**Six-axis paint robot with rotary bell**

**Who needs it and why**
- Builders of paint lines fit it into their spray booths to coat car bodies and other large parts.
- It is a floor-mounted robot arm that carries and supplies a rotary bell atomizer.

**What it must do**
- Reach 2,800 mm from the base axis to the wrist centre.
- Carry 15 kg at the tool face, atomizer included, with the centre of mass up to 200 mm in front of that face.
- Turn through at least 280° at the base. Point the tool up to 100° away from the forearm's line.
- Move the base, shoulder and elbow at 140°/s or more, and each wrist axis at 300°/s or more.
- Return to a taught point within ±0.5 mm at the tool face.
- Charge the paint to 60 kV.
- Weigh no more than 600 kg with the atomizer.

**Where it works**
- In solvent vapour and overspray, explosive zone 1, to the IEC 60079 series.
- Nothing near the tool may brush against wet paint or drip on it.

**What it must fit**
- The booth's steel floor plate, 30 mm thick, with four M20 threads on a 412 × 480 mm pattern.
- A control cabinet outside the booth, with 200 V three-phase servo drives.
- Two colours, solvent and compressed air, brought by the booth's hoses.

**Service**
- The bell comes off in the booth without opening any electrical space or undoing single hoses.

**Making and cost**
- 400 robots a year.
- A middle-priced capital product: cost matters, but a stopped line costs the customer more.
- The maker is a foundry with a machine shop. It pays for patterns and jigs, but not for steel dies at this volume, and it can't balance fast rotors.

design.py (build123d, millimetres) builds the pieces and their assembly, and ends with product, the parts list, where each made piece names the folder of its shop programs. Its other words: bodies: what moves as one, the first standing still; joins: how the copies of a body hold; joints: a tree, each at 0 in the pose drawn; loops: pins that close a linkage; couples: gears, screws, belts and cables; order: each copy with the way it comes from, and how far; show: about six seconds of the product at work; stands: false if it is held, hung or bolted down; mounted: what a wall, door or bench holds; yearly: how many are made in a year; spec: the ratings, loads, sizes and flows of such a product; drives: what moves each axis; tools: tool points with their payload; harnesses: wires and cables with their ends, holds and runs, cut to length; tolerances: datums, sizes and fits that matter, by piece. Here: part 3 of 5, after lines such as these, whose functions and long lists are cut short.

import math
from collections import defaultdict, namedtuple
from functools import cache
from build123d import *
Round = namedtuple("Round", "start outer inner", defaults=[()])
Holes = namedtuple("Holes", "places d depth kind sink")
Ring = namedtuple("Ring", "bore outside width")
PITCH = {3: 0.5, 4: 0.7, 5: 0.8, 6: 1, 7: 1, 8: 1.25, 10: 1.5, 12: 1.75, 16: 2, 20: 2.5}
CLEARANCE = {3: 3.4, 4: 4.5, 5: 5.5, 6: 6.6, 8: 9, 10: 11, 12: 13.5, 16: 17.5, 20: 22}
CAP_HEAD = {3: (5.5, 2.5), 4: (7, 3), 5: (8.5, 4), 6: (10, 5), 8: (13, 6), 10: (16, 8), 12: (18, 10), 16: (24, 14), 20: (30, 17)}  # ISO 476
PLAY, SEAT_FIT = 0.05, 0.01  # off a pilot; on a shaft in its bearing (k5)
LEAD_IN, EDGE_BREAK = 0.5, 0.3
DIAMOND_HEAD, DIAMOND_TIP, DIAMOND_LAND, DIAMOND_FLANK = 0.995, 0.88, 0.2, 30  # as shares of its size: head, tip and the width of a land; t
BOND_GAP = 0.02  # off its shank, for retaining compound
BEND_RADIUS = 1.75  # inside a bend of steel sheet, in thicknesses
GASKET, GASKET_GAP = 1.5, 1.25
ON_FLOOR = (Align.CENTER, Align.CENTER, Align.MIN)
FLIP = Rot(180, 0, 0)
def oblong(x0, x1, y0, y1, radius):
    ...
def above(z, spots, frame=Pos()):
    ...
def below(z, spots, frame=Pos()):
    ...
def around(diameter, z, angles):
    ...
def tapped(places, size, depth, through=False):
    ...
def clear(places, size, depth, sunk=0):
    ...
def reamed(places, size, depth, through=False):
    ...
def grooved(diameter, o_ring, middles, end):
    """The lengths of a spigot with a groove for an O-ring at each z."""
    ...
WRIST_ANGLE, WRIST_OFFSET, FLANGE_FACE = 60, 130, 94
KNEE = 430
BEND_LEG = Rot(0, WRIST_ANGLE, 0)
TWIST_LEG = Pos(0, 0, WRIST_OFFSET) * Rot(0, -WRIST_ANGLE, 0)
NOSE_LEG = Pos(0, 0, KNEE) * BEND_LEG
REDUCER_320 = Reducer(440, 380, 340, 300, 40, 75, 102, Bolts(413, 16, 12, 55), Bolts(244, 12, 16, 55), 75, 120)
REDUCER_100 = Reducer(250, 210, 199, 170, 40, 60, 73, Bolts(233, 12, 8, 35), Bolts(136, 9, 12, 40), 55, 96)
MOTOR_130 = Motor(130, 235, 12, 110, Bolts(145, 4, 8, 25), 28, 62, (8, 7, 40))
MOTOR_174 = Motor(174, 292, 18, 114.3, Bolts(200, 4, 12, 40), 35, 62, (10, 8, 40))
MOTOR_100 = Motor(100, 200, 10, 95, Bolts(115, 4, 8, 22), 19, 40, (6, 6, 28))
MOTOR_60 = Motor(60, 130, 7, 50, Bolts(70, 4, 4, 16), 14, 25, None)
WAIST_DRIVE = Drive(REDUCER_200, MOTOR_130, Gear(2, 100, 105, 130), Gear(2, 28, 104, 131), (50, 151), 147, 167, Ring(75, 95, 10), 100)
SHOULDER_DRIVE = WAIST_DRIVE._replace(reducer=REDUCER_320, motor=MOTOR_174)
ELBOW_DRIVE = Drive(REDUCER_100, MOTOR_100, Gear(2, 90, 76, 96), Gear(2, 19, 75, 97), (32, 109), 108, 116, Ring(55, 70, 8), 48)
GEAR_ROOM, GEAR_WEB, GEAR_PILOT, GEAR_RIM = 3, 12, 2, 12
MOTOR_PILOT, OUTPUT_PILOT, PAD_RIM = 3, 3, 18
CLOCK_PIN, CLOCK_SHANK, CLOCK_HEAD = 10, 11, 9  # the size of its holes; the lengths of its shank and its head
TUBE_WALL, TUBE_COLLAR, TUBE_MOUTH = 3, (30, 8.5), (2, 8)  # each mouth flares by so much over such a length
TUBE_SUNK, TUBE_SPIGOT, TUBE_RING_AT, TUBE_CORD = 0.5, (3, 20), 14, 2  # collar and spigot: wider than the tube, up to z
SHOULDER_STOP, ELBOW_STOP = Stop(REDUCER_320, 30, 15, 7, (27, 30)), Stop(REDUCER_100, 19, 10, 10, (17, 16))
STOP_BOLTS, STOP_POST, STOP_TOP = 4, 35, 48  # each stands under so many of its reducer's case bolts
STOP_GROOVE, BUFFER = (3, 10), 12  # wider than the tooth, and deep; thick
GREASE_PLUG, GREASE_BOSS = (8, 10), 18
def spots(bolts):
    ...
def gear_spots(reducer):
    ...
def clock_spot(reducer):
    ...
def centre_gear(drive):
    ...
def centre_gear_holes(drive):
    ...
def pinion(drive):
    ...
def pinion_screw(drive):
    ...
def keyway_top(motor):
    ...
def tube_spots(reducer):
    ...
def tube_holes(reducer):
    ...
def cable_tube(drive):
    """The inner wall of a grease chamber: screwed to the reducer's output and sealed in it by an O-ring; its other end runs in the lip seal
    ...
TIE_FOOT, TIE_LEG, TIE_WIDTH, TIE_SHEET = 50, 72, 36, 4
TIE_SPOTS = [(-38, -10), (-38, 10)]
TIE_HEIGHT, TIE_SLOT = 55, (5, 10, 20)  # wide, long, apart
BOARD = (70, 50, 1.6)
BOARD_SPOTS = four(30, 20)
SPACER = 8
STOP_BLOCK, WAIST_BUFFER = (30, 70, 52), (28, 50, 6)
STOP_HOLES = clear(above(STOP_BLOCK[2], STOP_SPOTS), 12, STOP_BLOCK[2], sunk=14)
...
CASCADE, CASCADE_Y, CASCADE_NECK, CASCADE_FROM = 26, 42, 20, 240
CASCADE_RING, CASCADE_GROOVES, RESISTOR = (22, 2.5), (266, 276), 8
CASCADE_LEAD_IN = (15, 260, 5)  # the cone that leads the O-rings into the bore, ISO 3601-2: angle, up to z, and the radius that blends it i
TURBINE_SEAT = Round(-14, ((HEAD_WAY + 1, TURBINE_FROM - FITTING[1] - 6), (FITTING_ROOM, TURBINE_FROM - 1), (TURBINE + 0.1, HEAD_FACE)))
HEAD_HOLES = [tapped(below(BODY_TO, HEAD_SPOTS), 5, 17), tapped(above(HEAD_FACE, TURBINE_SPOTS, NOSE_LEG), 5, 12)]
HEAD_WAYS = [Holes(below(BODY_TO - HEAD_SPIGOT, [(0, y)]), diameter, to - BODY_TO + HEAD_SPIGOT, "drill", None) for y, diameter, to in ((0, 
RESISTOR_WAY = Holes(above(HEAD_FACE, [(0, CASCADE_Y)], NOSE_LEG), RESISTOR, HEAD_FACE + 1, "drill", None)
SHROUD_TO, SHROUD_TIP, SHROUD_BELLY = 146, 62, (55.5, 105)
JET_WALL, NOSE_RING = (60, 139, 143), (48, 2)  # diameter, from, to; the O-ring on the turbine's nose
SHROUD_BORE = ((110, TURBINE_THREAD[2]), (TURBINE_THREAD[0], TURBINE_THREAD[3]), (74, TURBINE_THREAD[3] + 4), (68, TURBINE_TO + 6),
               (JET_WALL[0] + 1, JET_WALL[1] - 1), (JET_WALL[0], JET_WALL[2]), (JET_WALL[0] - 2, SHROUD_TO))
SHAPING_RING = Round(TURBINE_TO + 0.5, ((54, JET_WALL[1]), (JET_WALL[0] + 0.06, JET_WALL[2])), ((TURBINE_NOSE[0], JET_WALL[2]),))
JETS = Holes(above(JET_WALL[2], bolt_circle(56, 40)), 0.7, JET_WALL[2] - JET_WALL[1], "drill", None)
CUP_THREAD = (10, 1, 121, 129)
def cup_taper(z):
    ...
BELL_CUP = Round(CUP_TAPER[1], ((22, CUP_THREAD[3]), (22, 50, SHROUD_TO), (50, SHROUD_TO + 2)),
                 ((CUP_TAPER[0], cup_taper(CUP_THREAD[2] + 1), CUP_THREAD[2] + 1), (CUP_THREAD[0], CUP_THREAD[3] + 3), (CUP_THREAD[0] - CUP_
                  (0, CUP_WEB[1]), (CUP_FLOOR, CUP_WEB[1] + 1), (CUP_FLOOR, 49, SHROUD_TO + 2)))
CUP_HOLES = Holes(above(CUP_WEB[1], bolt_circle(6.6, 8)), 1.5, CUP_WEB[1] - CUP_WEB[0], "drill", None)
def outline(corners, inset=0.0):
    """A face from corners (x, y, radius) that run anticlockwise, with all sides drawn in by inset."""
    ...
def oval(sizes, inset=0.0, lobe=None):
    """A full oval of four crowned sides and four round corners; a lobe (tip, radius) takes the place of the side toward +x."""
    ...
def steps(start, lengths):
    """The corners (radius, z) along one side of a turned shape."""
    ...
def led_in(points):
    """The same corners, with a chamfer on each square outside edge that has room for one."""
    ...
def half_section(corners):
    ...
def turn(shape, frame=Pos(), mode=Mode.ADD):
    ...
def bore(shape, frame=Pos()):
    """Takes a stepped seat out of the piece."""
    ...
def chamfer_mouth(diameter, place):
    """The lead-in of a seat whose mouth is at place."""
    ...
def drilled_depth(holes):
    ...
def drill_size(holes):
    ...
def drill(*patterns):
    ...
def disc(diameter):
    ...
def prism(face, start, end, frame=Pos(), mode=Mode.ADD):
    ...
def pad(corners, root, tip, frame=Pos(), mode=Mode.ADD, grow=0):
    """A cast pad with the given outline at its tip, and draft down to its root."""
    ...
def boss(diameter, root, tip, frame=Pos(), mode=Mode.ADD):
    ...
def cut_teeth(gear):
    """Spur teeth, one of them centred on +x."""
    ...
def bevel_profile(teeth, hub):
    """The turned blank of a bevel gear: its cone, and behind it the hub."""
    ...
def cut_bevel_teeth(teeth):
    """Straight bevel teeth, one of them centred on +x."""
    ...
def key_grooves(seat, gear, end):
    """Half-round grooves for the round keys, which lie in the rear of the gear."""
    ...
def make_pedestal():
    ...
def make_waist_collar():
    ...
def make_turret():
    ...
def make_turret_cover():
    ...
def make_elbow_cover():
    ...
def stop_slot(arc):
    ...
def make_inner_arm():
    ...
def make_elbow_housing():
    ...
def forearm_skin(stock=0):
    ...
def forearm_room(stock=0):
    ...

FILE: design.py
def make_forearm():
    with BuildPart() as forearm:
        add(forearm_skin())
        add(forearm_room(), mode=Mode.SUBTRACT)
        drill(*FOREARM_HOLES, HATCH_THREADS, COUPLER_THREADS, *FLOOR_THREADS, DRAIN)
    return forearm.part


def wrist_base_skin():
    with BuildPart() as skin:
        loft([Pos(0, 0, z) * oval(sizes, lobe=lobe) for z, sizes, lobe in WRIST_ROWS])
        for x, y in WRIST_SPOTS:
            flute = Pos(x, y, FLUTE_END) * Rot(0, 0, math.degrees(math.atan2(y, x)))
            loft([flute * Pos(0, 0, WRIST_NOSE - FLUTE_END) * outline(WRIST_FLUTE, -1.7), flute * outline(WRIST_FLUTE)], ruled=True, mode=Mode.SUBTRACT)
    return skin.part


def make_wrist_base():
    with BuildPart() as base:
        add(wrist_base_skin())
        bore(WRIST_BASE_SEAT)
        chamfer_mouth(ROLL_SEAL.outside, Pos(0, 0, WRIST_NOSE) * FLIP)
        for spot, floor in zip(SHAFT_SPOTS, POCKET_FLOORS):
            prism(disc(PINION_POCKET), floor, CARRIER_FROM, Pos(*spot), Mode.SUBTRACT)
        drill(*WRIST_BASE_HOLES, WRIST_BASE_DATUM)
    return base.part


def knee(diameter, back, on, frame=Pos(), mode=Mode.ADD):
    """Two round legs that meet in a ball: one comes up along z to the frame's origin, the other goes on bent toward +x."""
    radius, mitre = diameter / 2, Plane(Rot(0, WRIST_ANGLE / 2, 0))
    half_disc = Face(Wire([Edge.make_three_point_arc((0, radius), (-radius, 0), (0, -radius)), Edge.make_line((0, -radius), (0, radius))]))
    with BuildPart(mode=Mode.PRIVATE) as part:
        extrude(disc(diameter), -2 * diameter)
        split(bisect_by=mitre, keep=Keep.BOTTOM)
        mirror(about=mitre)
        revolve(half_disc, Axis.Y, WRIST_ANGLE)
        split(bisect_by=Plane.XY.offset(-back), keep=Keep.TOP)
        split(bisect_by=Plane(BEND_LEG).offset(on), keep=Keep.BOTTOM)
    add(frame * part.part, mode=mode)


def knee_room(diameter, back, on):
    """The hollow of a knee, with the boss that carries its liner."""
    with BuildPart() as room:
        knee(diameter, back, on)
        boss(LINER_STEM + 2, diameter / 2 + 1, LINER_SEAT, KNEE_APEX, Mode.SUBTRACT)
    return room.part


def roll_housing_skin(stock=0):
    with BuildPart() as skin:
        knee(ROLL_BALL, ROLL_AT, BEND_AT)
        flange = [(0, BEND_FLANGE_FROM - 3), (ROLL_BALL / 2 - 3, BEND_FLANGE_FROM - 3), (BEND_FLANGE / 2, BEND_FLANGE_FROM + 2), (BEND_FLANGE / 2, BEND_SEAM + stock), (0, BEND_SEAM + 2 * stock)]
        revolve(BEND_LEG * half_section(flange), Axis.Z.located(BEND_LEG))
        for place in around(ROLL_BALL, 0, (90, 270)):
            pad(ROLL_SCALLOP, 1, -SCALLOP_DEPTH, BEND_LEG * place, Mode.SUBTRACT)
    return skin.part


def make_roll_housing():
    with BuildPart() as housing:
        add(roll_housing_skin())
        turn(ROLL_TAIL, FLIP)
        add(knee_room(ROLL_ROOM, ROLL_END, BEND_SEAM), mode=Mode.SUBTRACT)
        bore(ROLL_TAIL_SEAT, FLIP)
        bore(ROLL_LEG_SEAT, BEND_LEG)
        chamfer_mouth(ROLLER_110.outside, BEND_LEG * Pos(0, 0, BEND_SEAM))
        drill(*ROLL_HOUSING_HOLES)
    return housing.part


def make_bend_housing():
    with BuildPart() as housing:
        knee(BEND_BALL, WRIST_OFFSET - RETAINER_TO - 1, BARREL_END, BEND_KNEE)
        prism(disc(BEND_WEAR.bore + WEAR_FIT), BEND_NECK, RETAINER_TO + 1)
        add(BEND_KNEE * knee_room(BEND_ROOM, WRIST_OFFSET - BEND_END, BARREL_END), mode=Mode.SUBTRACT)
        bore(BEND_HUB_SEAT)
        bore(CARTRIDGE_SEAT, TWIST_LEG)
        chamfer(housing.faces().sort_by(Axis.Z)[0].edges(), LEAD_IN)
        chamfer_mouth(CARTRIDGE_SPIGOT, TWIST_LEG * Pos(0, 0, BARREL_END))
        drill(*BEND_HOUSING_HOLES)
    return housing.part


def make_knee_liner():
    """Leads the hoses round a knee and shuts the gears' grease out; each leg is sealed in the bore of a twist bevel."""
    straight = LINER_BEND * math.tan(math.radians(WRIST_ANGLE / 2))
    leg = Round(straight, ((LINER.outside, LINER_GROOVE[0]), (LINER_RING[0], LINER_GROOVE[1]), (LINER.outside, LINER.width)),
                ((LINER.bore, LINER_GROOVE[1]), (LINER.bore, LINER.bore + 4, LINER.width)))
    with BuildPart() as liner:
        with BuildSketch(Plane.XY.offset(-straight)):
            Circle(LINER.outside / 2)
            Circle(LINER.bore / 2, mode=Mode.SUBTRACT)
        revolve(axis=Axis((LINER_BEND, 0, -straight), (0, 1, 0)), revolution_arc=WRIST_ANGLE)
        for frame in (FLIP, BEND_LEG):
            revolve(frame * half_section(steps(straight, leg.outer) + steps(straight, leg.inner)[::-1]), Axis.Z.located(frame))
        prism(disc(LINER_STEM), 25, LINER_SEAT, KNEE_APEX * Rot(0, 0, 90))
        drill(Holes(LINER_THREAD.places, drill_size(LINER_THREAD), drilled_depth(LINER_THREAD), "drill", None))  # at the tap's core size
    return liner.part


# ---------------------------------------------------------------- plates, covers and gaskets


def flat(face, thickness, holes, size, window=None):
    with BuildPart() as part:
        with BuildSketch():
            add(face)
            if window:
                add(window, mode=Mode.SUBTRACT)
            with Locations(holes):
                Circle(CLEARANCE[size] / 2, mode=Mode.SUBTRACT)
        extrude(amount=thickness)
    return part.part


def lid_plate(lid):
    return flat(disc(lid.outside), LID_SHEET, lid_spots(lid), 6)


def lid_gasket(lid):
    return flat(disc(lid.outside), GASKET, lid_spots(lid), 6, disc(lid.opening))


def make_floor_plate():
    return lid_plate(FLOOR_LID)


def make_floor_gasket():
    return lid_gasket(FLOOR_LID)


def make_shoulder_cap():
    return lid_plate(SHOULDER_LID)


def make_shoulder_cap_gasket():
    return lid_gasket(SHOULDER_LID)


def make_elbow_cap():
    return lid_plate(ELBOW_LID)


def make_elbow_cap_gasket():
    return lid_gasket(ELBOW_LID)


def make_access_cover():
    return lid_plate(HAND_LIDS[0])


def make_access_gasket():
    return lid_gasket(HAND_LIDS[0])


def make_shoulder_bolt_ring(sizes=SHOULDER_BOLT_RING, bolts=REDUCER_320.output_bolts):
    return flat(disc(sizes.outside), sizes.width, spots(bolts), bolts.size, disc(sizes.bore))


def make_elbow_bolt_ring():
    return make_shoulder_bolt_ring(ELBOW_BOLT_RING, REDUCER_100.output_bolts)


def make_turret_gasket():
    return flat(outline(COVER_EDGE), GASKET, COVER_SPOTS, 6, outline(COVER_EDGE, COVER_LAND - 4))


def make_elbow_gasket():
    return flat(outline(ELBOW_EDGE), GASKET, ELBOW_SPOTS, 6, outline(ELBOW_EDGE, ELBOW_LAND))


def make_service_gasket():
    return flat(outline(SERVICE_PLATE), GASKET, SERVICE_SPOTS, 6, outline(SERVICE_WINDOW))


def make_frame_gasket():
    return flat(outline(FRAME), GASKET, FRAME_SPOTS, 6, outline(FRAME_WINDOW))

SERVICE_THREADS = [tapped(above(SERVICE_SHEET, FRAME_SPOTS), 6, SERVICE_SHEET, through=True),
                   tapped(above(SERVICE_SHEET, [SENSOR_SPOT, EARTH_SPOT]) + above(SERVICE_SHEET, BATTERY_SPOTS, Pos(*BATTERY_SPOT)), 5, SERVICE_SHEET, through=True)]


def make_service_plate():
    with BuildPart() as plate:
        add(flat(outline(SERVICE_PLATE), SERVICE_SHEET, SERVICE_SPOTS, 6, outline(FRAME_WINDOW)))
        for spot, diameter in ((OUTLET_SPOT, GLAND_HOLE), (MONITOR_SPOT, MONITOR_THREAD[0] + 0.5), (BATTERY_SPOT, BATTERY_BOX.outer[0][0] + 0.5)):
            prism(disc(diameter), 0, SERVICE_SHEET, Pos(*spot), Mode.SUBTRACT)
        drill(*SERVICE_THREADS, clear(above(SERVICE_SHEET, [PURGE_SPOT]), 12, SERVICE_SHEET))
    return plate.part


INSERT_THREADS = tapped([place for x in INSERT_X for place in above(FRAME_HEIGHT - INSERT_SUNK, INSERT_SPOTS, Pos(x, 0))], 4, 8)


def make_connector_frame():
    with BuildPart() as frame:
        prism(outline(FRAME), 0, FRAME_HEIGHT)
        for x in INSERT_X:
            prism(outline(INSERT_FLANGE), FRAME_HEIGHT - INSERT_SUNK, FRAME_HEIGHT, Pos(x, 0), Mode.SUBTRACT)
            prism(outline(INSERT_BODY), 0, FRAME_HEIGHT, Pos(x, 0), Mode.SUBTRACT)
        drill(FRAME_HOLES, INSERT_THREADS, HOOD_THREADS)
    return frame.part


def make_waist_stop():
    with BuildPart() as block:
        with BuildSketch():
            RectangleRounded(*STOP_BLOCK[:2], 5)
        extrude(amount=STOP_BLOCK[2])
        drill(STOP_HOLES)
    return block.part


def stop_faces(stop):
    """The foot and the post, both curved round the joint's axis, and the square tooth."""
    bolts, (wide, long) = stop.reducer.case_bolts, stop.tooth
    curved = [Pos(bolts.circle / 2, 0) * stop_slot((bolts.circle / 2, 180 - sweep / 2, sweep, width))
              for sweep, width in (((STOP_BOLTS - 1) * 360 / bolts.count, stop.width), (stop.sweep, stop.width - 1))]
    return [*curved, outline(oblong(-wide / 2, wide / 2, -long / 2, long / 2, 1))]


def make_shoulder_stop(stop=SHOULDER_STOP):
    foot, post, tooth = stop_faces(stop)
    with BuildPart() as block:
        prism(foot, 0, stop.foot)
        prism(post, stop.foot, STOP_POST)
        prism(tooth, STOP_POST, STOP_TOP)
        drill(stop_holes(stop))
    return block.part


def make_elbow_stop():
    return make_shoulder_stop(ELBOW_STOP)


def make_waist_buffer():
    with BuildPart() as buffer:
        with BuildSketch():
            RectangleRounded(*WAIST_BUFFER[:2], 3)
        extrude(amount=WAIST_BUFFER[2])
    return buffer.part


def make_shoulder_buffer(arc=SHOULDER_ARC):
    """Half a disc, which fills the round end of a stop's groove."""
    with BuildPart() as buffer:
        with BuildSketch():
            Circle(arc[3] / 2 - PLAY)
            split(bisect_by=Plane.ZX)
        extrude(amount=BUFFER)
    return buffer.part


def make_elbow_buffer():
    return make_shoulder_buffer(ELBOW_ARC)


def angle_section(leg_x, leg_y, sheet):
    """Bent sheet with its outer corner at the origin and its legs along -x and +y."""
    with BuildSketch(mode=Mode.PRIVATE) as section:
        Polygon((0, 0), (0, leg_y), (-sheet, leg_y), (-sheet, sheet), (-leg_x, sheet), (-leg_x, 0), align=None)
        fillet(section.vertices().sort_by_distance((-sheet, sheet))[0], BEND_RADIUS * sheet)
        fillet(section.vertices().sort_by_distance((0, 0))[0], (BEND_RADIUS + 1) * sheet)
    return section.face()


def make_tie_bracket():
    with BuildPart() as bracket:
        extrude(Plane.XZ * angle_section(TIE_FOOT, TIE_LEG, TIE_SHEET), TIE_WIDTH / 2, both=True)
        with BuildSketch(Plane.YZ):
            with Locations((0, TIE_HEIGHT)), PolarLocations(TIE_SLOT[2] / 2, 4):
                SlotOverall(TIE_SLOT[1], TIE_SLOT[0], rotation=90)
        extrude(amount=-TIE_SHEET, mode=Mode.SUBTRACT)
        drill(clear(above(TIE_SHEET, TIE_SPOTS), 5, TIE_SHEET))
    return bracket.part


def make_plug_bracket():
    with BuildPart() as bracket:
        extrude(Plane.XZ * angle_section(PLUG_FOOT, PLUG_LEG, PLUG_SHEET), MOTOR_60.frame / 2, both=True)
        with BuildSketch(Plane.YZ):
            with Locations((0, PLUG_TIE)), PolarLocations(TIE_SLOT[2] / 2, 2):
                SlotOverall(TIE_SLOT[1], TIE_SLOT[0], rotation=90)
        extrude(amount=-PLUG_SHEET, mode=Mode.SUBTRACT)
        prism(disc(MOTOR_60.frame), 0, PLUG_SHEET, Pos(-PLUG_REACH, 0), Mode.SUBTRACT)
        drill(clear(above(PLUG_SHEET, PLUG_SPOTS), 4, PLUG_SHEET))
    return bracket.part


def make_hose_bracket():
    with BuildPart() as bracket:
        end = Plane((BRACKET_FROM, BRACKET_TOP, 0), (0, 1, 0), (1, 0, 0))
        extrude(end * angle_section(BRACKET_TOP + BRACKET_DROP, BRACKET_WIDTH, BRACKET_SHEET), BRACKET_TO - BRACKET_FROM, dir=(1, 0, 0))
        drill(BRACKET_HOLES)
    return bracket.part


def make_bracket_end_plate():
    with BuildPart() as plate:
        prism(outline(END_PLATE), 0, BRACKET_SHEET)
    return plate.part


def ring(sizes):
    with BuildPart() as part:
        with BuildSketch():
            Circle(sizes.outside / 2)
            Circle(sizes.bore / 2, mode=Mode.SUBTRACT)
        extrude(amount=sizes.width)
    return part.part


def make_bracket_strut():
    return ring(STRUT)


def make_hose_guide():
    slope = math.radians(GUIDE_ANGLE)
    corner = GUIDE_STRAIGHT + GUIDE_RADIUS * math.tan(slope / 2)
    with BuildPart() as guide:
        with BuildLine(Plane.XZ):
            FilletPolyline((0, 0), (0, corner), (GUIDE_OFFSET, corner + GUIDE_OFFSET / math.tan(slope)), (GUIDE_OFFSET, HOSE_GUIDE.width), radius=GUIDE_RADIUS)
        with BuildSketch():
            Circle(HOSE_GUIDE.outside / 2)
            Circle(HOSE_GUIDE.bore / 2, mode=Mode.SUBTRACT)
        sweep()
    return guide.part


def make_paint_bay_cover():
    with BuildPart() as plate:
        add(flat(outline(HATCH_COVER), LID_SHEET, HATCH_SPOTS, 5))
        with BuildSketch():
            with Locations(VENT_SPOTS):
                SlotOverall(*VENT_SLOT, rotation=90)
        extrude(amount=LID_SHEET, mode=Mode.SUBTRACT)
    return plate.part


def make_drive_shaft():
    return ring(DRIVE_SHAFT)


UNIT_THREADS = tapped(above(0, unit_spots(CHANGER), CHANGER_PLACE) + above(0, unit_spots(PUMP), PUMP_PLACE) + above(0, TIE_SPOTS, BAY_TIE), 5, PROCESS_SHEET, through=True)


def make_process_plate():
    with BuildPart() as plate:
        add(flat(outline(PROCESS_PLATE), PROCESS_SHEET, PROCESS_SPOTS, 6))
        drill(UNIT_THREADS)
    return plate.part


def make_motor_plate():
    with BuildPart() as plate:
        prism(outline(MOTOR_PLATE, PLAY), -MOTOR_PLATE_THICK, 0)
        for spot, diameter in [(GLAND_SPOT, GLAND_HOLE), *[(spot, GEARHEAD_PILOT) for spot in SHAFT_SPOTS]]:
            prism(disc(diameter), -MOTOR_PLATE_THICK, 0, Pos(*spot), Mode.SUBTRACT)
            chamfer_mouth(diameter, Pos(*spot, -MOTOR_PLATE_THICK) * FLIP)
        drill(MOTOR_PLATE_HOLES, GEARHEAD_HOLES)
    return plate.part


def make_pinion_carrier():
    with BuildPart() as carrier:
        prism(oval(CARRIER_OVAL, lobe=CARRIER_LOBE), CARRIER_FROM, CARRIER_TO)
        prism(outline(CARRIER_CUP), CARRIER_TO, CARRIER_CUP_END)
        bore(CARRIER_SEAT)
        chamfer_mouth(TAIL_BEARING.outside, Pos(0, 0, TAIL_AT) * FLIP)
        chamfer_mouth(HOSE_WAY, Pos(0, 0, TAIL_FLOOR) * FLIP)
        chamfer_mouth(GUIDE_SEAT[0], Pos(0, 0, CARRIER_CUP_END))
        for spot in SHAFT_SPOTS:
            bore(SHAFT_SEAT, Pos(*spot))
            chamfer_mouth(PINION_BEARING.outside, Pos(*spot, CARRIER_CUP_END))
        for spot in SHAFT_SPOTS[1:]:
            prism(disc(CARRIER_POCKET), CARRIER_FROM, TAIL_AT, Pos(*spot), Mode.SUBTRACT)
        drill(*CARRIER_HOLES, CARRIER_SCREWS)
    return carrier.part


def bridge_face():
    with BuildSketch(mode=Mode.PRIVATE) as plan:
        Circle(BRIDGE / 2)
        with Locations(SHAFT_SPOTS[0]):
            Circle(BRIDGE_LOBE / 2)
        fillet(plan.vertices().filter_by(lambda corner: abs(corner.Y) > 1), BRIDGE_FILLET)
    return plan.face()


def make_pinion_bridge():
    with BuildPart() as bridge:
        prism(bridge_face(), HORN_FROM, CARRIER_FROM)
        bore(BRIDGE_BORE)
        prism(outline(oblong(-BRIDGE, HORN_EDGE, -BRIDGE, BRIDGE, 0)), HORN_FROM, BRIDGE_FROM, mode=Mode.SUBTRACT)
        for (_, angle), spot, floor in zip(SHAFTS.values(), SHAFT_SPOTS, BRIDGE_FLOORS):
            prism(outline(BRIDGE_SLOT), floor, CARRIER_TO, Rot(0, 0, angle), Mode.SUBTRACT)
            prism(disc(NEEDLE_SEAT), HORN_FROM, floor, Pos(*spot), Mode.SUBTRACT)
            chamfer_mouth(NEEDLE_BEARING.outside, Pos(*spot, floor))
        drill(BRIDGE_BOLTS, BRIDGE_PINS)
    return bridge.part


# ---------------------------------------------------------------- turned pieces and gears


def turned(shape, *holes):
    with BuildPart() as part:
        turn(shape)
        if holes:
            drill(*holes)
    return part.part


def make_cable_tube(drive=WAIST_DRIVE):
    return turned(cable_tube(drive), tube_holes(drive.reducer))


def make_elbow_cable_tube():
    return make_cable_tube(ELBOW_DRIVE)


def make_centre_gear(drive=WAIST_DRIVE):
    with BuildPart() as gear:
        turn(centre_gear(drive))
        cut_teeth(drive.gear)
        drill(centre_gear_holes(drive))
    return gear.part


def make_elbow_gear():
    return make_centre_gear(ELBOW_DRIVE)


def make_waist_pinion(drive=WAIST_DRIVE):
    half = drive.motor.key[0] / 2
    with BuildPart() as part:
        turn(pinion(drive))
        cut_teeth(drive.pinion)
        prism(outline(oblong(0, keyway_top(drive.motor), -half, half, 0)), drive.pinion.start, drive.hub[1], mode=Mode.SUBTRACT)
        drill(pinion_screw(drive))
    return part.part


def make_shoulder_pinion():
    return make_waist_pinion(SHOULDER_DRIVE)


def make_elbow_pinion():
    return make_waist_pinion(ELBOW_DRIVE)


KEY_SEAT = around(COUPLING.bore - 6, PINION_END - COUPLING_HUB / 2, [0])[0]  # DIN 6885, 3 deep


def make_roll_pinion(ring_gear=ROLL_RING):
    with BuildPart() as part:
        turn(wrist_pinion(ring_gear))
        cut_teeth(wrist_teeth(ring_gear))
        add(KEY_SEAT * make_key(SHAFT_KEY), mode=Mode.SUBTRACT)
    return part.part


def make_bend_pinion():
    return make_roll_pinion(BEND_RING)


def make_twist_pinion():
    return make_roll_pinion(TWIST_RING)


def make_roll_gear():
    with BuildPart() as gear:
        turn(ROLL_GEAR)
        cut_teeth(ROLL_RING)
        drill(ROLL_GEAR_HOLES)
    return gear.part


def make_bend_ring_gear(blank=BEND_RING_BLANK, teeth=BEND_RING, seat=BEND_SEAT):
    with BuildPart() as gear:
        turn(blank)
        cut_teeth(teeth)
        key_grooves(seat, teeth, teeth.end)
    return gear.part


def make_twist_ring_gear():
    return make_bend_ring_gear(TWIST_RING_BLANK, TWIST_RING, TWIST_SEAT)


def make_bend_sleeve():
    with BuildPart() as sleeve:
        revolve(half_section(bevel_profile(BEND_TEETH, BEND_SLEEVE)), Axis.Z)
        cut_bevel_teeth(BEND_TEETH)
        key_grooves(BEND_SEAT, BEND_RING, BEND_SLEEVE_END)
    return sleeve.part


def make_twist_sleeve():
    with BuildPart() as sleeve:
        turn(TWIST_SLEEVE)
        key_grooves(TWIST_SEAT, TWIST_RING, TAIL_AT)
        drill(SPIGOT_PINS)
    return sleeve.part


def make_bend_bevel():
    with BuildPart() as gear:
        revolve(half_section(bevel_profile(BEND_TEETH, BEND_GEAR)), Axis.Z)
        cut_bevel_teeth(BEND_TEETH)
        drill(BEND_GEAR_HOLES)
    return gear.part


def make_twist_bevel():
    with BuildPart() as gear:
        revolve(half_section(bevel_profile(TWIST_TEETH, BEVEL_RING)), Axis.Z)
        cut_bevel_teeth(TWIST_TEETH)
        drill(BEVEL_PINS)
    return gear.part


def make_idler_sleeve():
    return turned(IDLER, *IDLER_PINS)


def make_bend_spacer():
    return turned(BEND_SPACER)


def make_roll_presser_ring():
    return turned(presser(ROLL_PRESSER), spanner_holes(ROLL_PRESSER))


def make_sleeve_presser_ring():
    return turned(presser(SLEEVE_PRESSER), spanner_holes(SLEEVE_PRESSER))


def make_flange_presser_ring():
    return turned(presser(FLANGE_PRESSER), spanner_holes(FLANGE_PRESSER))


def make_bend_retainer():
    return turned(RETAINER, RETAINER_HOLES, RETAINER_DATUM)


def make_flange_cartridge():
    return turned(CARTRIDGE, CARTRIDGE_HOLES, CARTRIDGE_DATUM)


def make_tool_flange():
    return turned(TOOL_FLANGE, *TOOL_FLANGE_HOLES, FLANGE_DATUM)


# ---------------------------------------------------------------- atomizer


def make_atomizer_adaptor():
    return turned(ADAPTOR, *ADAPTOR_HOLES, ADAPTOR_THREADS)


def make_port_plate():
    return turned(PORT_PLATE, PLATE_BOLTS, PLATE_PORTS, PLATE_THREADS, *PORT_PLATE_HOLES)


def make_atomizer_body():
    with BuildPart() as body:
        turn(ATOMIZER_BODY)
        prism(disc(CASCADE_NECK), BODY_LEDGE, BODY_TO, Pos(0, CASCADE_Y), Mode.SUBTRACT)
        drill(*BODY_HOLES)
    return body.part


def make_atomizer_sleeve():
    return turned(COUPLING_NUT)


def cascade_mouth(z):
    """The radius of the lead-in of the cascade's bore."""
    angle, end, _ = CASCADE_LEAD_IN
    return CASCADE / 2 + (end - z) * math.tan(math.radians(angle))


def make_atomizer_head():
    seat, mouth, (_, throat, blend) = Pos(0, CASCADE_Y), BODY_TO - HEAD_SPIGOT, CASCADE_LEAD_IN
    lead_in = [(0, mouth), (cascade_mouth(mouth), mouth), (CASCADE / 2, throat, blend), (CASCADE / 2, throat + blend), (0, throat + blend)]
    with BuildPart() as head:
        knee(HEAD_BALL, KNEE - NECK_TO, HEAD_FACE, Pos(0, 0, KNEE))
        fillet(head.edges().filter_by(GeomType.ELLIPSE), THROAT)
        revolve(half_section([(0, BODY_TO), *steps(BODY_TO, ((HEAD_NECK, HEAD_BALL, NECK_TO),)), (0, NECK_TO)]), Axis.Z)
        prism(disc(HEAD_PILOT - 2 * PLAY), BODY_TO - HEAD_SPIGOT, BODY_TO)
        chamfer(head.faces().sort_by(Axis.Z)[0].edges(), LEAD_IN)
        bore(TURBINE_SEAT, NOSE_LEG)
        chamfer_mouth(TURBINE_SEAT.outer[1][0], NOSE_LEG * Pos(0, 0, HEAD_FACE))
        drill(*HEAD_HOLES, *HEAD_WAYS)
        drill(RESISTOR_WAY)
        revolve(seat * half_section(lead_in), Axis.Z.located(seat), mode=Mode.SUBTRACT)
    return head.part


SHROUD_CORNERS = led_in([(HEAD_BALL / 2 - 0.5, HEAD_FACE), (SHROUD_TIP / 2, SHROUD_TO), *steps(HEAD_FACE, SHROUD_BORE)[::-1]])


def make_nose_shroud():
    with BuildPart() as shroud:
        with BuildSketch(Plane.XZ):
            with BuildLine():
                ThreePointArc(SHROUD_CORNERS[0], SHROUD_BELLY, SHROUD_CORNERS[1])
                Polyline(*SHROUD_CORNERS[1:], SHROUD_CORNERS[0])
            make_face()
        revolve(axis=Axis.Z)
    return shroud.part


def make_shaping_air_ring():
    return turned(SHAPING_RING, JETS)


def make_bell_cup():
    return turned(BELL_CUP, CUP_HOLES)


# ---------------------------------------------------------------- bought parts


def make_screw(size, length):
    head, key = CAP_HEAD[size]
    with BuildPart() as screw:
        revolve(half_section([(0, -length), (size / 2, -length), (size / 2, 0), (head / 2, 0), (head / 2, 0.9 * size), (0.45 * head, size), (0, size)]), Axis.Z)
        with BuildSketch(Plane.XY.offset(size)):
            RegularPolygon(key / 2, 6, major_radius=False)
        extrude(amount=-0.55 * size, mode=Mode.SUBTRACT)
    return screw.part


def make_nut(size, across, height):
    with BuildPart() as nut:
        with BuildSketch():
            RegularPolygon(across / 2, 6, major_radius=False)
            Circle(size / 2, mode=Mode.SUBTRACT)
        extrude(amount=height)
    return nut.part


def make_socketed(shape, key):
    """A turned screw or plug with a hexagon socket in its top."""
    with BuildPart() as screw:
        turn(shape)
        with BuildSketch(Plane.XY.offset(shape.outer[-1][-1])):
            RegularPolygon(key / 2, 6, major_radius=False)
        extrude(amount=-0.75 * key, mode=Mode.SUBTRACT)
    return screw.part


def make_countersunk_screw(length):
    return make_socketed(Round(-length, ((5, -3.1), (5, COUNTERSINK[0], 0))), 3)


def make_o_ring(inside, cord):
    with BuildPart() as part:
        Torus((inside + cord) / 2, cord / 2)
    return part.part


def make_key(sizes):
    width, height, length = sizes
    with BuildPart() as key:
        with BuildSketch():
            SlotOverall(length, width)
        extrude(amount=height)
    return key.part


def make_diamond_pin(size, shank, height):
    """A round shank (f7), and a head with four flats that leave a land at each end of y."""
    head, land, slope = DIAMOND_HEAD * size, DIAMOND_LAND * size, math.tan(math.radians(DIAMOND_FLANK))
    across = (land + slope * math.sqrt(head ** 2 - land ** 2)) / 2
    with BuildPart() as pin:
        turn(Round(-shank, ((size - BOND_GAP, 0), (head, height - land), (head, DIAMOND_TIP * size, height))))
        with BuildSketch():
            Circle(size)
            Polygon((across, 0), (0, across / slope), (-across, 0), (0, -across / slope), mode=Mode.SUBTRACT)
        extrude(amount=height, mode=Mode.SUBTRACT)
    return pin.part


def make_race(sizes, inner):
    """One ring of a bearing; the rolling elements are drawn as a rib that runs in the other ring."""
    middle, low, high = (sizes.bore + sizes.outside) / 2, 0.3 * sizes.width, 0.7 * sizes.width
    if inner:
        return turned(Round(0, ((middle - 2, low), (middle + 4, high), (middle - 2, sizes.width)), ((sizes.bore, sizes.width),)))
    return turned(Round(0, ((sizes.outside, sizes.width),), ((middle + 2, low - 0.02), (middle + 4 + PLAY, high + 0.02), (middle + 2, sizes.width))))


def make_snap_ring(sizes):
    with BuildPart() as part:
        add(ring(sizes))
        with Locations((0, sizes.bore / 2)):
            Box(min(16, sizes.bore / 5), sizes.bore / 2, sizes.width, align=ON_FLOOR, mode=Mode.SUBTRACT)
    return part.part


MAIN_BEARING, INPUT_BEARING = 30, (50, 40)  # inside a reducer: the angular contact pair; the input's bearing, from the far face


def make_reducer_case(reducer):
    inner = ((reducer.output + 0.1, MAIN_BEARING), (reducer.output - 14, reducer.length - MAIN_BEARING),
             (reducer.output + 0.1, reducer.length - 1.5), (reducer.sleeve + 0.4, reducer.length))
    outer = ((reducer.body, reducer.flange_from), (reducer.flange, reducer.seat), (reducer.pilot - 2 * PLAY, reducer.length))
    return turned(Round(2 * OUTPUT_PILOT, outer, inner), clear(below(reducer.flange_from, spots(reducer.case_bolts)), reducer.case_bolts.size, reducer.seat - reducer.flange_from))


def output_threads(reducer):
    bolts = reducer.output_bolts
    return [tapped(below(0, spots(bolts)), bolts.size, 1.75 * bolts.size), tapped(below(TUBE_COLLAR[1], tube_spots(reducer)), 4, 9)]

def make_reducer_output(reducer):
    end, way = reducer.length - 2, reducer.tube + TUBE_SPIGOT[0]
    outer = ((reducer.output - PLAY, MAIN_BEARING - PLAY), (reducer.output - 14.1, reducer.length - MAIN_BEARING + PLAY), (reducer.output - PLAY, end))
    inner = ((reducer.tube + TUBE_COLLAR[0] + 1, TUBE_COLLAR[1]), (way + 2, way, TUBE_COLLAR[1] + 2), (way, reducer.length - INPUT_BEARING[0]),
             (reducer.sleeve + 8.1, reducer.length - INPUT_BEARING[1]), (reducer.sleeve + PLAY, end))
    return turned(Round(0, outer, inner), *output_threads(reducer), reamed(below(0, clock_spot(reducer)), CLOCK_PIN, CLOCK_HEAD + 1))


def input_threads(drive):
    return tapped(above(drive.gear.start + GEAR_PILOT, gear_spots(drive.reducer)), 6, 13)


def make_reducer_input(drive):
    reducer, end = drive.reducer, drive.gear.start + GEAR_PILOT
    outer = ((reducer.sleeve + 8, reducer.length - INPUT_BEARING[1] - PLAY), (reducer.sleeve - PLAY, end))
    return turned(Round(reducer.length - INPUT_BEARING[0] + PLAY, outer, ((reducer.tube + 5, end),)), input_threads(drive))


ENCODER_CAP = 0.76, 0.2  # shares of a motor's frame and length


def rotor(motor, gap=0.0):
    """Shaft, rotor, brake disc and encoder disc; with a gap, the room that they turn in."""
    shaft, frame, length = motor.shaft - 0.02 + 2 * gap, motor.frame, motor.length
    lengths = []
    for share, start, end in ((0.55, 0.15, 0.55), (0.7, 0.66, 0.7), (0.5, 0.88, 0.9)):
        lengths += [(shaft, round(start * length) - gap), (round(share * frame) + 2 * gap, round(end * length) + gap)]
    return Round(-motor.shaft_length, tuple(lengths))


def sockets(motor):
    """The mouths of a motor's power and encoder sockets, with z the way a plug comes out."""
    if not motor.key:
        return [Pos(x, -motor.frame / 2, motor.length - 6) for x in (-9, 11)]
    return [Pos(20, -motor.frame / 2 - out, motor.length - back) * Rot(0, 90, 0) for out, back in ((23 if motor == MOTOR_174 else 16, 95), (16, 50))]


def motor_key(motor):
    return around(2 * (keyway_top(motor) - motor.key[1] - 0.3), 3 - motor.shaft_length + motor.key[2] / 2, [0])[0]


def make_motor_stator(motor):
    body = min(motor.frame - 2, motor.bolts.circle - CAP_HEAD[motor.bolts.size][0] - 6)
    cap = round(motor.length * (1 - ENCODER_CAP[1]))
    with BuildPart() as stator:
        with BuildSketch():
            RectangleRounded(motor.frame, motor.frame, motor.frame / 6)
        extrude(amount=motor.flange)
        turn(Round(-MOTOR_PILOT, ((motor.pilot - PLAY, 1), (body, cap), (round(ENCODER_CAP[0] * motor.frame), motor.length))))
        for place, size in zip(sockets(motor), (40 if motor == MOTOR_174 else 28, 18)):
            if motor.key:
                prism(disc(size - 2), -14, 0, place)
                prism(outline(oblong(-size / 2, size / 2, -size / 2, 28, 3)), -34, -13, place)
            else:
                prism(outline(oblong(-9, 9, -7, 14, 0)), -19, 0, place)
        bore(rotor(motor, PLAY))
        drill(clear(above(motor.flange, spots(motor.bolts)), motor.bolts.size, motor.flange))
    return stator.part


def make_motor_rotor(motor):
    with BuildPart() as part:
        turn(rotor(motor))
        if motor.key:
            add(motor_key(motor) * make_key(motor.key), mode=Mode.SUBTRACT)
    return part.part


GEARHEAD_THREADS = [tapped(below(0, spots(GEARHEAD_BOLTS)), 5, 10), tapped(above(GEARHEAD.width, spots(MOTOR_60.bolts)), 4, 11, through=True)]
PLANET_CARRIER, SUN, SUN_COLLAR = (42, 16, 36), (12, 24, 37), (30, 37, 48)  # diameter, from, to


def make_gearhead_case():
    inner = ((GEARHEAD.bore + PLAY, PLANET_CARRIER[1] - PLAY), (PLANET_CARRIER[0] + 0.1, PLANET_CARRIER[2] + PLAY), (20, SUN_COLLAR[1] - PLAY),
             (SUN_COLLAR[0] + 0.1, SUN_COLLAR[2] + PLAY), (25, GEARHEAD.width - MOTOR_PILOT - 1), (MOTOR_60.pilot, GEARHEAD.width))
    with BuildPart() as case:
        turn(Round(-3, ((GEARHEAD_PILOT - PLAY, 0), (GEARHEAD.outside - 0.5, GEARHEAD.width - 1))))
        with BuildSketch(Plane.XY.offset(GEARHEAD.width)):
            RectangleRounded(MOTOR_60.frame, MOTOR_60.frame, MOTOR_60.frame / 6)
        extrude(amount=-11)
        bore(Round(-3, inner))
        drill(*GEARHEAD_THREADS)
    return case.part


def spline_face(play):
    count, root, width = SPLINE
    with BuildSketch(mode=Mode.PRIVATE) as section:
        with PolarLocations(root / 2, count):
            Rectangle(root / 2, width - play)
        Circle((root - play) / 2)
        Circle((GEARHEAD.bore - play) / 2, mode=Mode.INTERSECT)
    return section.face()


def make_gearhead_output():
    root = COUPLING_HUB - GEARHEAD_SHAFT
    with BuildPart() as output:
        turn(Round(root, ((GEARHEAD.bore - 0.02, PLANET_CARRIER[1]), (PLANET_CARRIER[0], PLANET_CARRIER[2])), ((0, SUN[1] - 0.2), (SUN[0] + 0.1, PLANET_CARRIER[2]))))
        prism(spline_face(0.02), -GEARHEAD_SHAFT, root)
    return output.part


def make_gearhead_input():
    """The sun, with the slit collar that clamps the motor's shaft."""
    end, floor = GEARHEAD.width - MOTOR_PILOT - 2, GEARHEAD.width - MOTOR_60.shaft_length
    with BuildPart() as sun:
        turn(Round(SUN[1], ((SUN[0], SUN_COLLAR[1]), (SUN_COLLAR[0], SUN_COLLAR[2]), (24, end)), ((0, floor), (MOTOR_60.shaft - 0.02, end))))
        prism(outline(oblong(-SUN_COLLAR[0], 0, -0.6, 0.6, 0)), floor, end, mode=Mode.SUBTRACT)
    return sun.part


def make_coupling(splined):
    # It is drawn shut along its slit by screws of its own, which aren't drawn
    socket = COUPLING.width - COUPLING_SOCKET
    inner = ((SPLINE[1] - 1 if splined else COUPLING.bore, COUPLING_HUB), (8, socket), (DRIVE_SHAFT.outside, COUPLING.width))
    with BuildPart() as coupling:
        turn(Round(0, ((COUPLING.outside, COUPLING.width),), inner))
        if splined:
            prism(spline_face(0), 0, COUPLING_HUB, mode=Mode.SUBTRACT)
            bore(Round(0, ((COUPLING.bore + 4, SPLINE[1] - 1, 4),)))
        else:
            prism(outline(oblong(0, COUPLING.bore / 2 + 2.3, -SHAFT_KEY[0] / 2, SHAFT_KEY[0] / 2, 0)), 0, COUPLING_HUB, mode=Mode.SUBTRACT)
        prism(outline(oblong(-COUPLING.outside, 0, -0.6, 0.6, 0)), socket if splined else 0, COUPLING.width, mode=Mode.SUBTRACT)
    return coupling.part


def make_pipe_clamp():
    # Its two halves are drawn as one
    with BuildPart() as clamp:
        Box(*PIPE_CLAMP, align=ON_FLOOR)
        with Locations((0, 0, PIPE_CLAMP[2] / 2)):
            Cylinder(HOSE_GUIDE.outside / 2 + PLAY, PIPE_CLAMP[0], rotation=(0, 90, 0), mode=Mode.SUBTRACT)
        drill(clear(above(PIPE_CLAMP[2], CLAMP_SPOTS), 6, PIPE_CLAMP[2]))
    return clamp.part


def make_lip_seal(sizes):
    """A case, a flange, and a lip that is drawn 0.2 into its shaft."""
    inner = ((sizes.outside - 3, sizes.width - 2.5), (sizes.bore - 0.4, sizes.bore + 3, sizes.width))
    return turned(Round(0, ((sizes.outside, sizes.width),), inner))


def make_panel_insert(contact, rows, columns, back=INSERT_SUNK - FRAME_HEIGHT - SERVICE_SHEET - 4, face=INSERT_SUNK - 1):
    with BuildPart() as insert:
        prism(outline(INSERT_FLANGE, 0.5), 0, 4)
        prism(outline(INSERT_BODY, 0.5), back, face)
        with BuildSketch(Plane.XY.offset(face + 1)):
            with GridLocations(28 / columns, 76 / rows, columns, rows):
                Circle(contact / 2)
        extrude(amount=-10, mode=Mode.SUBTRACT)
        drill(clear(above(4, INSERT_SPOTS), 4, 4))
    return insert.part


def make_hose_coupler():
    with BuildPart() as coupler:
        add(make_panel_insert(8, 6, 2, COUPLER_BACK, COUPLER_FACE))
        drill(COUPLER_LOCK)
    return coupler.part


def make_gland():
    across, start, end = GLAND_CAP
    with BuildPart() as gland:
        turn(GLAND)
        add(Pos(0, 0, start) * make_nut(GLAND_THREAD[0], across, end - start))
        for unit, place in GLAND_WAYS.items():
            prism(disc(BAY_LEADS[unit]), -end, end, place, Mode.SUBTRACT)
    return gland.part


def make_battery_box():
    with BuildPart() as box:
        add(flat(outline(BATTERY_FLANGE[0]), BATTERY_FLANGE[1], BATTERY_SPOTS, 5))
        add(make_socketed(BATTERY_BOX, 5))
    return box.part


def make_purge_valve():
    with BuildPart() as valve:
        with BuildSketch():
            RectangleRounded(*PURGE_VALVE[:2], 4)
        extrude(amount=PURGE_VALVE[2])
        turn(Round(-PURGE_STUB, ((12, 1),)))
        bore(Round(-PURGE_STUB, ((7, 8), (13, PURGE_VALVE[2]))))
    return valve.part


def make_fitting(size, head, height):
    """A round screwed fitting with a hexagon boss and a vent."""
    with BuildPart() as fitting:
        turn(Round(-size, ((size, 0), (head, height / 2))))
        with BuildSketch():
            RegularPolygon(0.3 * head, 6)
        extrude(amount=height)
        prism(disc(0.25 * head), height / 2, height, mode=Mode.SUBTRACT)
    return fitting.part


def unit_feet(sizes):
    (length, width, _), (long, high) = sizes, UNIT_FOOT
    for x in (-length / 2, length / 2):
        prism(outline(oblong(x - long / 2, x + long / 2, -width / 2, width / 2, 3)), 0, high)
    drill(clear(above(high, unit_spots(sizes)), 5, high))


def make_colour_changer():
    """The manifold with its pilots, and on it two rows of valves."""
    length, width, height = CHANGER
    with BuildPart() as changer:
        prism(outline(oblong(-length / 2, length / 2, -width / 2, width / 2, 0)), UNIT_FOOT[1], height)
        with Locations((0, 0, height)), GridLocations(length / 6, width / 2 - 4, 6, 2):
            Cylinder(CHANGER_VALVE[0] / 2, CHANGER_VALVE[1] - height, align=ON_FLOOR)
        unit_feet(CHANGER)
    return changer.part


def make_paint_pump():
    """The gear head with relief valve and pressure sensor, the gearbox, and the flameproof servo with the entry of its lead."""
    length, width, height = PUMP
    neck = PUMP_HEAD - length / 2
    with BuildPart() as pump:
        for start, end in ((-length / 2, neck), (neck + PUMP_NECK[1], length / 2)):
            prism(outline(oblong(start, end, -width / 2, width / 2, 0)), UNIT_FOOT[1], height)
        prism(disc(PUMP_NECK[0]), neck, neck + PUMP_NECK[1], Pos(0, 0, height - width / 2) * Rot(0, 90, 0))
        prism(disc(PUMP_ENTRY[0]), -PUMP_ENTRY[1], 0, PUMP_LEAD)
        unit_feet(PUMP)
    return pump.part


def make_hose_fitting(hose):
    """A round body, which is screwed in by the hexagon in its way."""
    size, length = PORT_THREAD
    with BuildPart() as fitting:
        turn(Round(-length, ((size, 0), FITTING), ((0, 3), (hose, FITTING[1]))))
        with BuildSketch(Plane.XY.offset(-length)):
            RegularPolygon(math.ceil(0.6 * hose) / 2, 6, major_radius=False)
        extrude(amount=length + 3, mode=Mode.SUBTRACT)
    return fitting.part


def make_fibre_holder(ferrule):
    size, length = PORT_THREAD
    nose = [(FERRULE[0], -length)] if ferrule else []
    return turned(Round(-FERRULE[1] if ferrule else -length, (*nose, (size, 0), FITTING), ((FIBRE, FITTING[1]),)))


def make_turbine():
    diameter, _, start, end = TURBINE_THREAD
    outer = ((TURBINE, HEAD_FACE), (TURBINE_FLANGE[0], HEAD_FACE + TURBINE_FLANGE[1]), (78, start), (diameter, end), (64, TURBINE_TO),
             *grooved(TURBINE_NOSE[0] - 2 * PLAY, NOSE_RING, [TURBINE_TO + 4], TURBINE_NOSE[1]))
    inner = ((0, 50 - PLAY), (44.1, 58 + PLAY), (20.06, TURBINE_NOSE[1]))
    return turned(Round(TURBINE_FROM, outer, inner), clear(above(HEAD_FACE + TURBINE_FLANGE[1], TURBINE_SPOTS), 5, TURBINE_FLANGE[1]), TURBINE_PORTS)


def make_turbine_spindle():
    nose = TURBINE_NOSE[1] + 1
    return turned(Round(50, ((44, 58), (20, nose), (cup_taper(nose), cup_taper(CUP_THREAD[2]), CUP_THREAD[2]), (CUP_THREAD[0], CUP_THREAD[3])), ((5, CUP_THREAD[3]),)))


def make_cascade():
    return turned(Round(CASCADE_FROM, ((CASCADE_NECK - 0.5, BODY_TO), *grooved(CASCADE - 2 * PLAY, CASCADE_RING, CASCADE_GROOVES, KNEE))))


def make_resistor():
    return turned(Round(0.5, ((0.5, RESISTOR - 2 * PLAY, 10), (RESISTOR - 2 * PLAY, HEAD_FACE))))


def make_encoder_board():
    with BuildPart() as board:
        with BuildSketch():
            Rectangle(*BOARD[:2])
            with Locations(BOARD_SPOTS):
                Circle(1.6, mode=Mode.SUBTRACT)
        extrude(amount=BOARD[2])
    return board.part


# ---------------------------------------------------------------- parts list

SILVER, GREY = "#b8bcc1 paint", "#8d9296 paint"
A356, AL6061, AL5052 = "aluminium A356", "aluminium 6061-T6", "aluminium 5052-H32"
S235, S355, GEAR_STEEL = "mild steel S235", "structural steel S355", "alloy steel 42CrMo4"
PIECES, SHAPES = {}, {}


def made(material, finish, *makers):
    for maker in makers:
        folder = maker.__name__.removeprefix("make_")
        name = folder.replace("_", " ").capitalize()
        PIECES[name], SHAPES[name] = {"folder": folder, "material": material, "finish": finish}, maker


def bought(name, sold_as, maker, *sizes, **facts):
    PIECES[name], SHAPES[name] = {"bought": sold_as, **facts}, lambda: maker(*sizes)
    return name


def point(frame, x=0, y=0, z=0):
    return [round(value, 4) for value in (frame * Pos(x, y, z)).position]


def way(frame, x=0, y=0, z=1):
    return [round(value, 7) for value in (frame * Pos(x, y, z)).position - frame.position]


def thread(male, diameter, pitch, start, end):
    return {"male": male, "d": diameter, "pitch": pitch, "from": [0, 0, start], "to": [0, 0, end]}


def tapped_threads(*patterns):
    return [{"male": False, "d": holes.d, "pitch": PITCH[holes.d], "from": point(place), "to": point(place, z=-holes.depth)} for holes in patterns for place in holes.places]


made("ductile iron", GREY, make_pedestal)
made("cast iron", SILVER, make_waist_collar)
made(A356, SILVER, make_turret, make_turret_cover, make_inner_arm, make_elbow_housing, make_elbow_cover, make_forearm, make_wrist_base, make_roll_housing, make_bend_housing)
made(S235, GREY, make_floor_plate, make_service_plate)
made(S355, "dark grey paint", make_hose_bracket, make_bracket_end_plate)
made(S235, "#d9dbdd paint", make_bracket_strut)
made(S355, "zinc steel", make_tie_bracket, make_plug_bracket)
made(S355, "blackened steel", make_drive_shaft, make_bend_spacer, make_roll_presser_ring, make_sleeve_presser_ring, make_flange_presser_ring)
made(AL5052, SILVER, make_shoulder_cap, make_elbow_cap, make_access_cover, make_paint_bay_cover)
made("rubber NBR", "black rubber", make_floor_gasket, make_service_gasket, make_frame_gasket, make_turret_gasket, make_elbow_gasket, make_shoulder_cap_gasket,
     make_elbow_cap_gasket, make_access_gasket, make_waist_buffer, make_shoulder_buffer, make_elbow_buffer)
made(AL6061, "aluminium", make_connector_frame, make_motor_plate, make_hose_guide, make_process_plate, make_pinion_carrier, make_pinion_bridge, make_flange_cartridge,
     make_nose_shroud, make_shaping_air_ring, make_bell_cup)
made("steel C45", "blackened steel", make_waist_stop, make_shoulder_stop, make_elbow_stop, make_cable_tube, make_elbow_cable_tube)
made("wear steel 450 HB", "blackened steel", make_shoulder_bolt_ring, make_elbow_bolt_ring)
made("stainless steel 303", "stainless steel", make_bend_retainer, make_tool_flange)
made(GEAR_STEEL, "steel", make_centre_gear, make_elbow_gear, make_waist_pinion, make_shoulder_pinion, make_elbow_pinion,
     make_bend_sleeve, make_twist_sleeve, make_bend_bevel, make_twist_bevel, make_idler_sleeve)
made("case-hardening steel 16MnCr5", "steel", make_roll_pinion, make_bend_pinion, make_twist_pinion, make_roll_gear, make_bend_ring_gear, make_twist_ring_gear)
made("PA12", "white plastic", make_knee_liner)
made(AL6061, "black anodised aluminium", make_atomizer_adaptor, make_port_plate)
made("acetal (POM)", "black plastic", make_atomizer_body, make_atomizer_sleeve, make_atomizer_head)
made("FR4", "green plastic", make_encoder_board)
PIECES["Atomizer adaptor"]["threads"] = [thread(True, *NUT_THREAD, ADAPTOR.outer[0][1], ADAPTOR_TO)]
PIECES["Atomizer sleeve"]["threads"] = [thread(False, *NUT_THREAD, COUPLING_NUT.start, COUPLING_NUT.inner[0][1])]
for name, sizes, housings in (("Roll presser ring", ROLL_PRESSER, {"Wrist base": ROLL_END}), ("Sleeve presser ring", SLEEVE_PRESSER, {"Roll gear": SLEEVE_AT - SLEEVE_PRESSER.width}),
                              ("Flange presser ring", FLANGE_PRESSER, {"Flange cartridge": CARTRIDGE.start, "Bend sleeve": CARTRIDGE.start, "Bend bevel": INNER_END})):
    PIECES[name]["threads"] = [thread(True, sizes.outside, PRESSER_PITCH, 0, sizes.width)]
    for housing, start in housings.items():
        PIECES[housing]["threads"] = [thread(False, sizes.outside, PRESSER_PITCH, start, start + sizes.width)]

REDUCER_RATIO = {"Waist": 34.86, "Shoulder": 35.61, "Elbow": 36.75}
GEARHEAD_RATIO = {"roll": 16, "bend": 12, "twist": 9}  # the bend's and the twist's motors also turn with the axes before them
MAIN_DRIVES = {"Waist": WAIST_DRIVE, "Shoulder": SHOULDER_DRIVE, "Elbow": ELBOW_DRIVE}
for axis, size, kilograms in (("Waist", 200, 56), ("Shoulder", 320, 80), ("Elbow", 100, 20)):
    drive, unit = MAIN_DRIVES[axis], f"hollow cycloidal reducer RV-{size}C {REDUCER_RATIO[axis]}:1 with main bearings and seal"
    bought(f"{axis} reducer case", unit, make_reducer_case, drive.reducer, finish="steel", grams=450 * kilograms)
    bought(f"{axis} reducer output", unit, make_reducer_output, drive.reducer, finish="steel", grams=500 * kilograms, threads=tapped_threads(*output_threads(drive.reducer)))
    bought(f"{axis} reducer input", unit, make_reducer_input, drive, finish="steel", grams=50 * kilograms, threads=tapped_threads(input_threads(drive)))
for axis, motor, rating, kilograms in (("Waist", MOTOR_130, "2.7 kW 12 Nm, to 4,000 rpm,", 14), ("Shoulder", MOTOR_174, "5.5 kW 30 Nm, to 4,000 rpm,", 29),
                                       ("Elbow", MOTOR_100, "2 kW 6.4 Nm, to 5,000 rpm,", 6.6), ("Wrist", MOTOR_60, "400 W 1.27 Nm, to 6,000 rpm,", 1.7)):
    unit = f"AC servo motor 200 V {rating} with 24 V brake and absolute encoder"
    bought(f"{axis} motor stator", unit, make_motor_stator, motor, finish="black paint", grams=750 * kilograms)
    bought(f"{axis} motor rotor", unit, make_motor_rotor, motor, finish="steel", grams=250 * kilograms)
for axis, ratio in GEARHEAD_RATIO.items():
    unit = f"planetary gearbox size 60 with clamp hub and splined output shaft, {ratio}:1"
    bought(f"{axis.capitalize()} gearhead case", unit, make_gearhead_case, finish="steel", grams=750, threads=tapped_threads(*GEARHEAD_THREADS))
    bought(f"{axis.capitalize()} gearhead output", unit, make_gearhead_output, finish="steel", grams=270)
    bought(f"{axis.capitalize()} gearhead input", unit, make_gearhead_input, finish="steel", grams=80)
bought("Shaft coupling", "rigid clamp coupling, 16 keyed x 20, clamping both shafts", make_coupling, False, finish="blackened steel", grams=320)
bought("Spline coupling", "rigid coupling, sliding spline hub ISO 14 6 x 13 x 16 and clamp hub 20", make_coupling, True, finish="blackened steel", grams=325)
bought("Needle bearing", "drawn cup needle bearing HK1210, 12 x 16 x 10", ring, NEEDLE_BEARING, finish="steel", material="bearing steel 100Cr6", grams=4.6)
bought("Pipe clamp", "pipe clamp body DIN 3015-1, group 6, for tube 50", make_pipe_clamp, material="PA6", finish="black plastic", grams=70)
bought("Hose coupler", "multiple hose coupling with centre locking screw, panel half, 12 ports with hose fittings", make_hose_coupler, finish="stainless steel", grams=350)
PORT_THREADS = [thread(True, PORT_THREAD[0], PITCH[PORT_THREAD[0]], 0, -PORT_THREAD[1])]
for hose in (4, 5, 6):
    bought(f"Hose fitting {hose}", f"push-in fitting M7 for hose {hose}, 16 bar, stainless steel 316 with FFKM seals and a hexagon socket", make_hose_fitting, hose,
           finish="stainless steel", grams=6, threads=PORT_THREADS)
bought("Fibre ferrule", f"screw-in holder M7 for fibre {FIBRE} with collet and polished ferrule", make_fibre_holder, True, finish="stainless steel", grams=11, threads=PORT_THREADS)
bought("Fibre collet", f"screw-in holder M7 for fibre {FIBRE} with collet", make_fibre_holder, False, finish="stainless steel", grams=9, threads=PORT_THREADS)
bought("Power socket", "heavy-duty panel connector of size 16B with gasket, for a screw-locked hood, 4 modules of 3 contacts 40 A 690 V and earth", make_panel_insert, 5, 4, 3, finish="grey plastic", grams=180)
for name in ("Wrist socket", "Signal socket"):
    bought(name, "heavy-duty panel connector of size 16B with gasket and coding pins, for a screw-locked hood, 40 contacts 10 A 250 V and earth", make_panel_insert, 2, 10, 4, finish="grey plastic", grams=150)
bought("Monitor socket", "panel feed-through M16 x 1.5 with O-ring for intrinsically safe circuits, 4 contacts, an M12 x 1 connector on each side", turned, MONITOR_SOCKET,
       finish="stainless steel", grams=30, threads=[thread(True, *MONITOR_THREAD)])
bought("Socket nut", "gland lock nut M16 x 1.5", make_nut, MONITOR_THREAD[0], *MONITOR_NUT, finish="chrome", grams=4, threads=[thread(False, *MONITOR_THREAD[:3], MONITOR_NUT[1])])
bought("Battery box", "sealed panel battery box with screw cap, lithium D cell 3.6 V 19 Ah, fuse and current limiter, intrinsically safe", make_battery_box, finish="grey plastic", grams=170)
bought("Cable gland", "cable gland M20 x 1.5 Ex e with long thread, O-ring and insert for three cables", make_gland, finish="chrome", grams=90, threads=[thread(True, *GLAND_THREAD, 0, GLAND.start)])
bought("Lock nut", "gland lock nut M20 x 1.5", make_nut, GLAND_THREAD[0], *LOCK_NUT, finish="chrome", grams=6, threads=[thread(False, *GLAND_THREAD, 0, LOCK_NUT[1])])
bought("Purge outlet", "purge vent 2 kPa with spark arrestor and intrinsically safe flow switch, bulkhead M20 x 1.5 with O-ring", turned, PURGE_OUTLET, finish="stainless steel", grams=160,
       threads=[thread(True, *GLAND_THREAD, 0, PURGE_OUTLET.start)])
bought("Purge valve", "purge air inlet regulator, bulkhead M12 with O-ring", make_purge_valve, finish="black paint", grams=150, threads=[thread(True, 12, PITCH[12], 0, -PURGE_STUB)])
bought("Purge diffuser", "sintered air diffuser with push-in fitting for hose 8, M5 stud", turned, DIFFUSER, finish="brass", grams=25, threads=[thread(True, 5, PITCH[5], 0, DIFFUSER.start)])
bought("Pressure switch", "differential pressure switch 0.2 to 10 kPa 24 V, intrinsically safe, sealed M5 port", turned, Round(-SERVICE_SHEET, ((5, 0), (18, SWITCH_LENGTH))),
       finish="stainless steel", grams=35, threads=[thread(True, 5, PITCH[5], 0, -SERVICE_SHEET)])
bought("Relief valve", "safety relief valve 8 kPa, M20 with O-ring", make_fitting, 20, RELIEF_HEAD, 16, finish="chrome", grams=130, threads=[thread(True, 20, PITCH[20], 0, -20)])
bought("Test port", "self-closing pressure test port, M10 with O-ring", make_fitting, 10, PORT_HEAD, 7, finish="blackened steel", grams=15, threads=[thread(True, 10, PITCH[10], 0, -10)])
bought("Colour changer", "colour change valve block for zone 1, 12 valves with hose fittings, encapsulated Ex mb 24 V pilots for these and for trigger, dump and brake, "
       "fibre input for the bell's speed, potted lead", make_colour_changer, finish="stainless steel", grams=2800)
bought("Paint pump", "metering gear pump 3 cm3 for zone 1 with hose fittings, 10 bar relief bypass, pressure sensor and flameproof 48 V 100 W integrated servo, lead potted in an Ex d entry",
       make_paint_pump, finish="stainless steel", grams=4500)
unit = "air turbine motor 70,000 rpm on air bearings, with taper nose, paint feed tube, trigger and dump valves, brake jet, fibre speed pick-up, rear exhaust and shaping-air ports in its face"
bought("Turbine", unit, make_turbine, finish="aluminium", grams=900, threads=[thread(True, *TURBINE_THREAD), *tapped_threads(TURBINE_PORTS)])
bought("Turbine spindle", unit, make_turbine_spindle, finish="stainless steel", grams=230, threads=[thread(True, *CUP_THREAD)])
bought("Cascade", "potted high-voltage cascade, 24 V 20 W in at an earthed lead, current-limited 60 kV out at a contact in its tip", make_cascade, finish="white plastic", grams=190)
bought("Damping resistor", "potted high-voltage resistor 100 megohm with sprung contacts", make_resistor, finish="white plastic", grams=5)
bought("Cascade socket", "flush socket for spring pins, 5 contacts with a potted lead, knurled shell bonded to the earth contact", turned, Round(FLANGE_FACE, ((CONTACT, ADAPTOR_TO),)), finish="brass", grams=5)
bought("Cascade plug", "flush plug with 5 spring pins, knurled shell", turned, Round(ADAPTOR_TO, ((CONTACT, BODY_FROM),)), finish="brass", grams=3)
bought("Board spacer", "nylon spacer 3.2 x 6 x 8", ring, Ring(3.2, 6, SPACER), finish="white plastic", material="PA6", grams=0.2)
bought("Anchor washer", "ISO7089 M20", ring, Ring(21, 37, 3))
bought("Anchor bolt", "ISO4762 M20x55", make_screw, 20, 55, finish="blackened steel")
bought("Earth lock washer", "serrated lock washer DIN 6798 A M5", ring, Ring(5.3, 10, 1), material="spring steel", finish="zinc steel")
bought("Zero pointer", "precision rod 10 f7 x 100, stainless, hardened and ground", turned, POINTER, finish="stainless steel", grams=61)
bought("Index screw", "ISO4762 M6x10", make_screw, 6, 10, finish="blackened steel")
bought("Grease plug", "sealing screw M8 x 10 with captive O-ring", make_screw, *GREASE_PLUG, finish="zinc steel", grams=11, threads=[thread(True, 8, PITCH[8], 0, -GREASE_PLUG[1])])
bought("Strut plug", "ribbed tube plug for tube 32 x 2", turned, STRUT_PLUG, material="LDPE", finish="black plastic")
bought("Washer M5", "ISO7089 M5", ring, Ring(5.3, 10, 1))
bought("Nut M12", "ISO4032 M12", make_nut, 12, 18, 10.8)
bought("Countersunk screw", "ISO10642 M5x12", make_countersunk_screw, 12)
bought("Liner screw", f"ISO10642 M5x{LINER_SCREW}", make_countersunk_screw, LINER_SCREW, finish="zinc steel")
bought("Levelling screw", "ISO4026 M{}x{}".format(*LEVELLING_SCREW), make_socketed, Round(-LEVELLING_SCREW[1], ((LEVELLING_SCREW[0], 0),)), 5, finish="blackened steel")
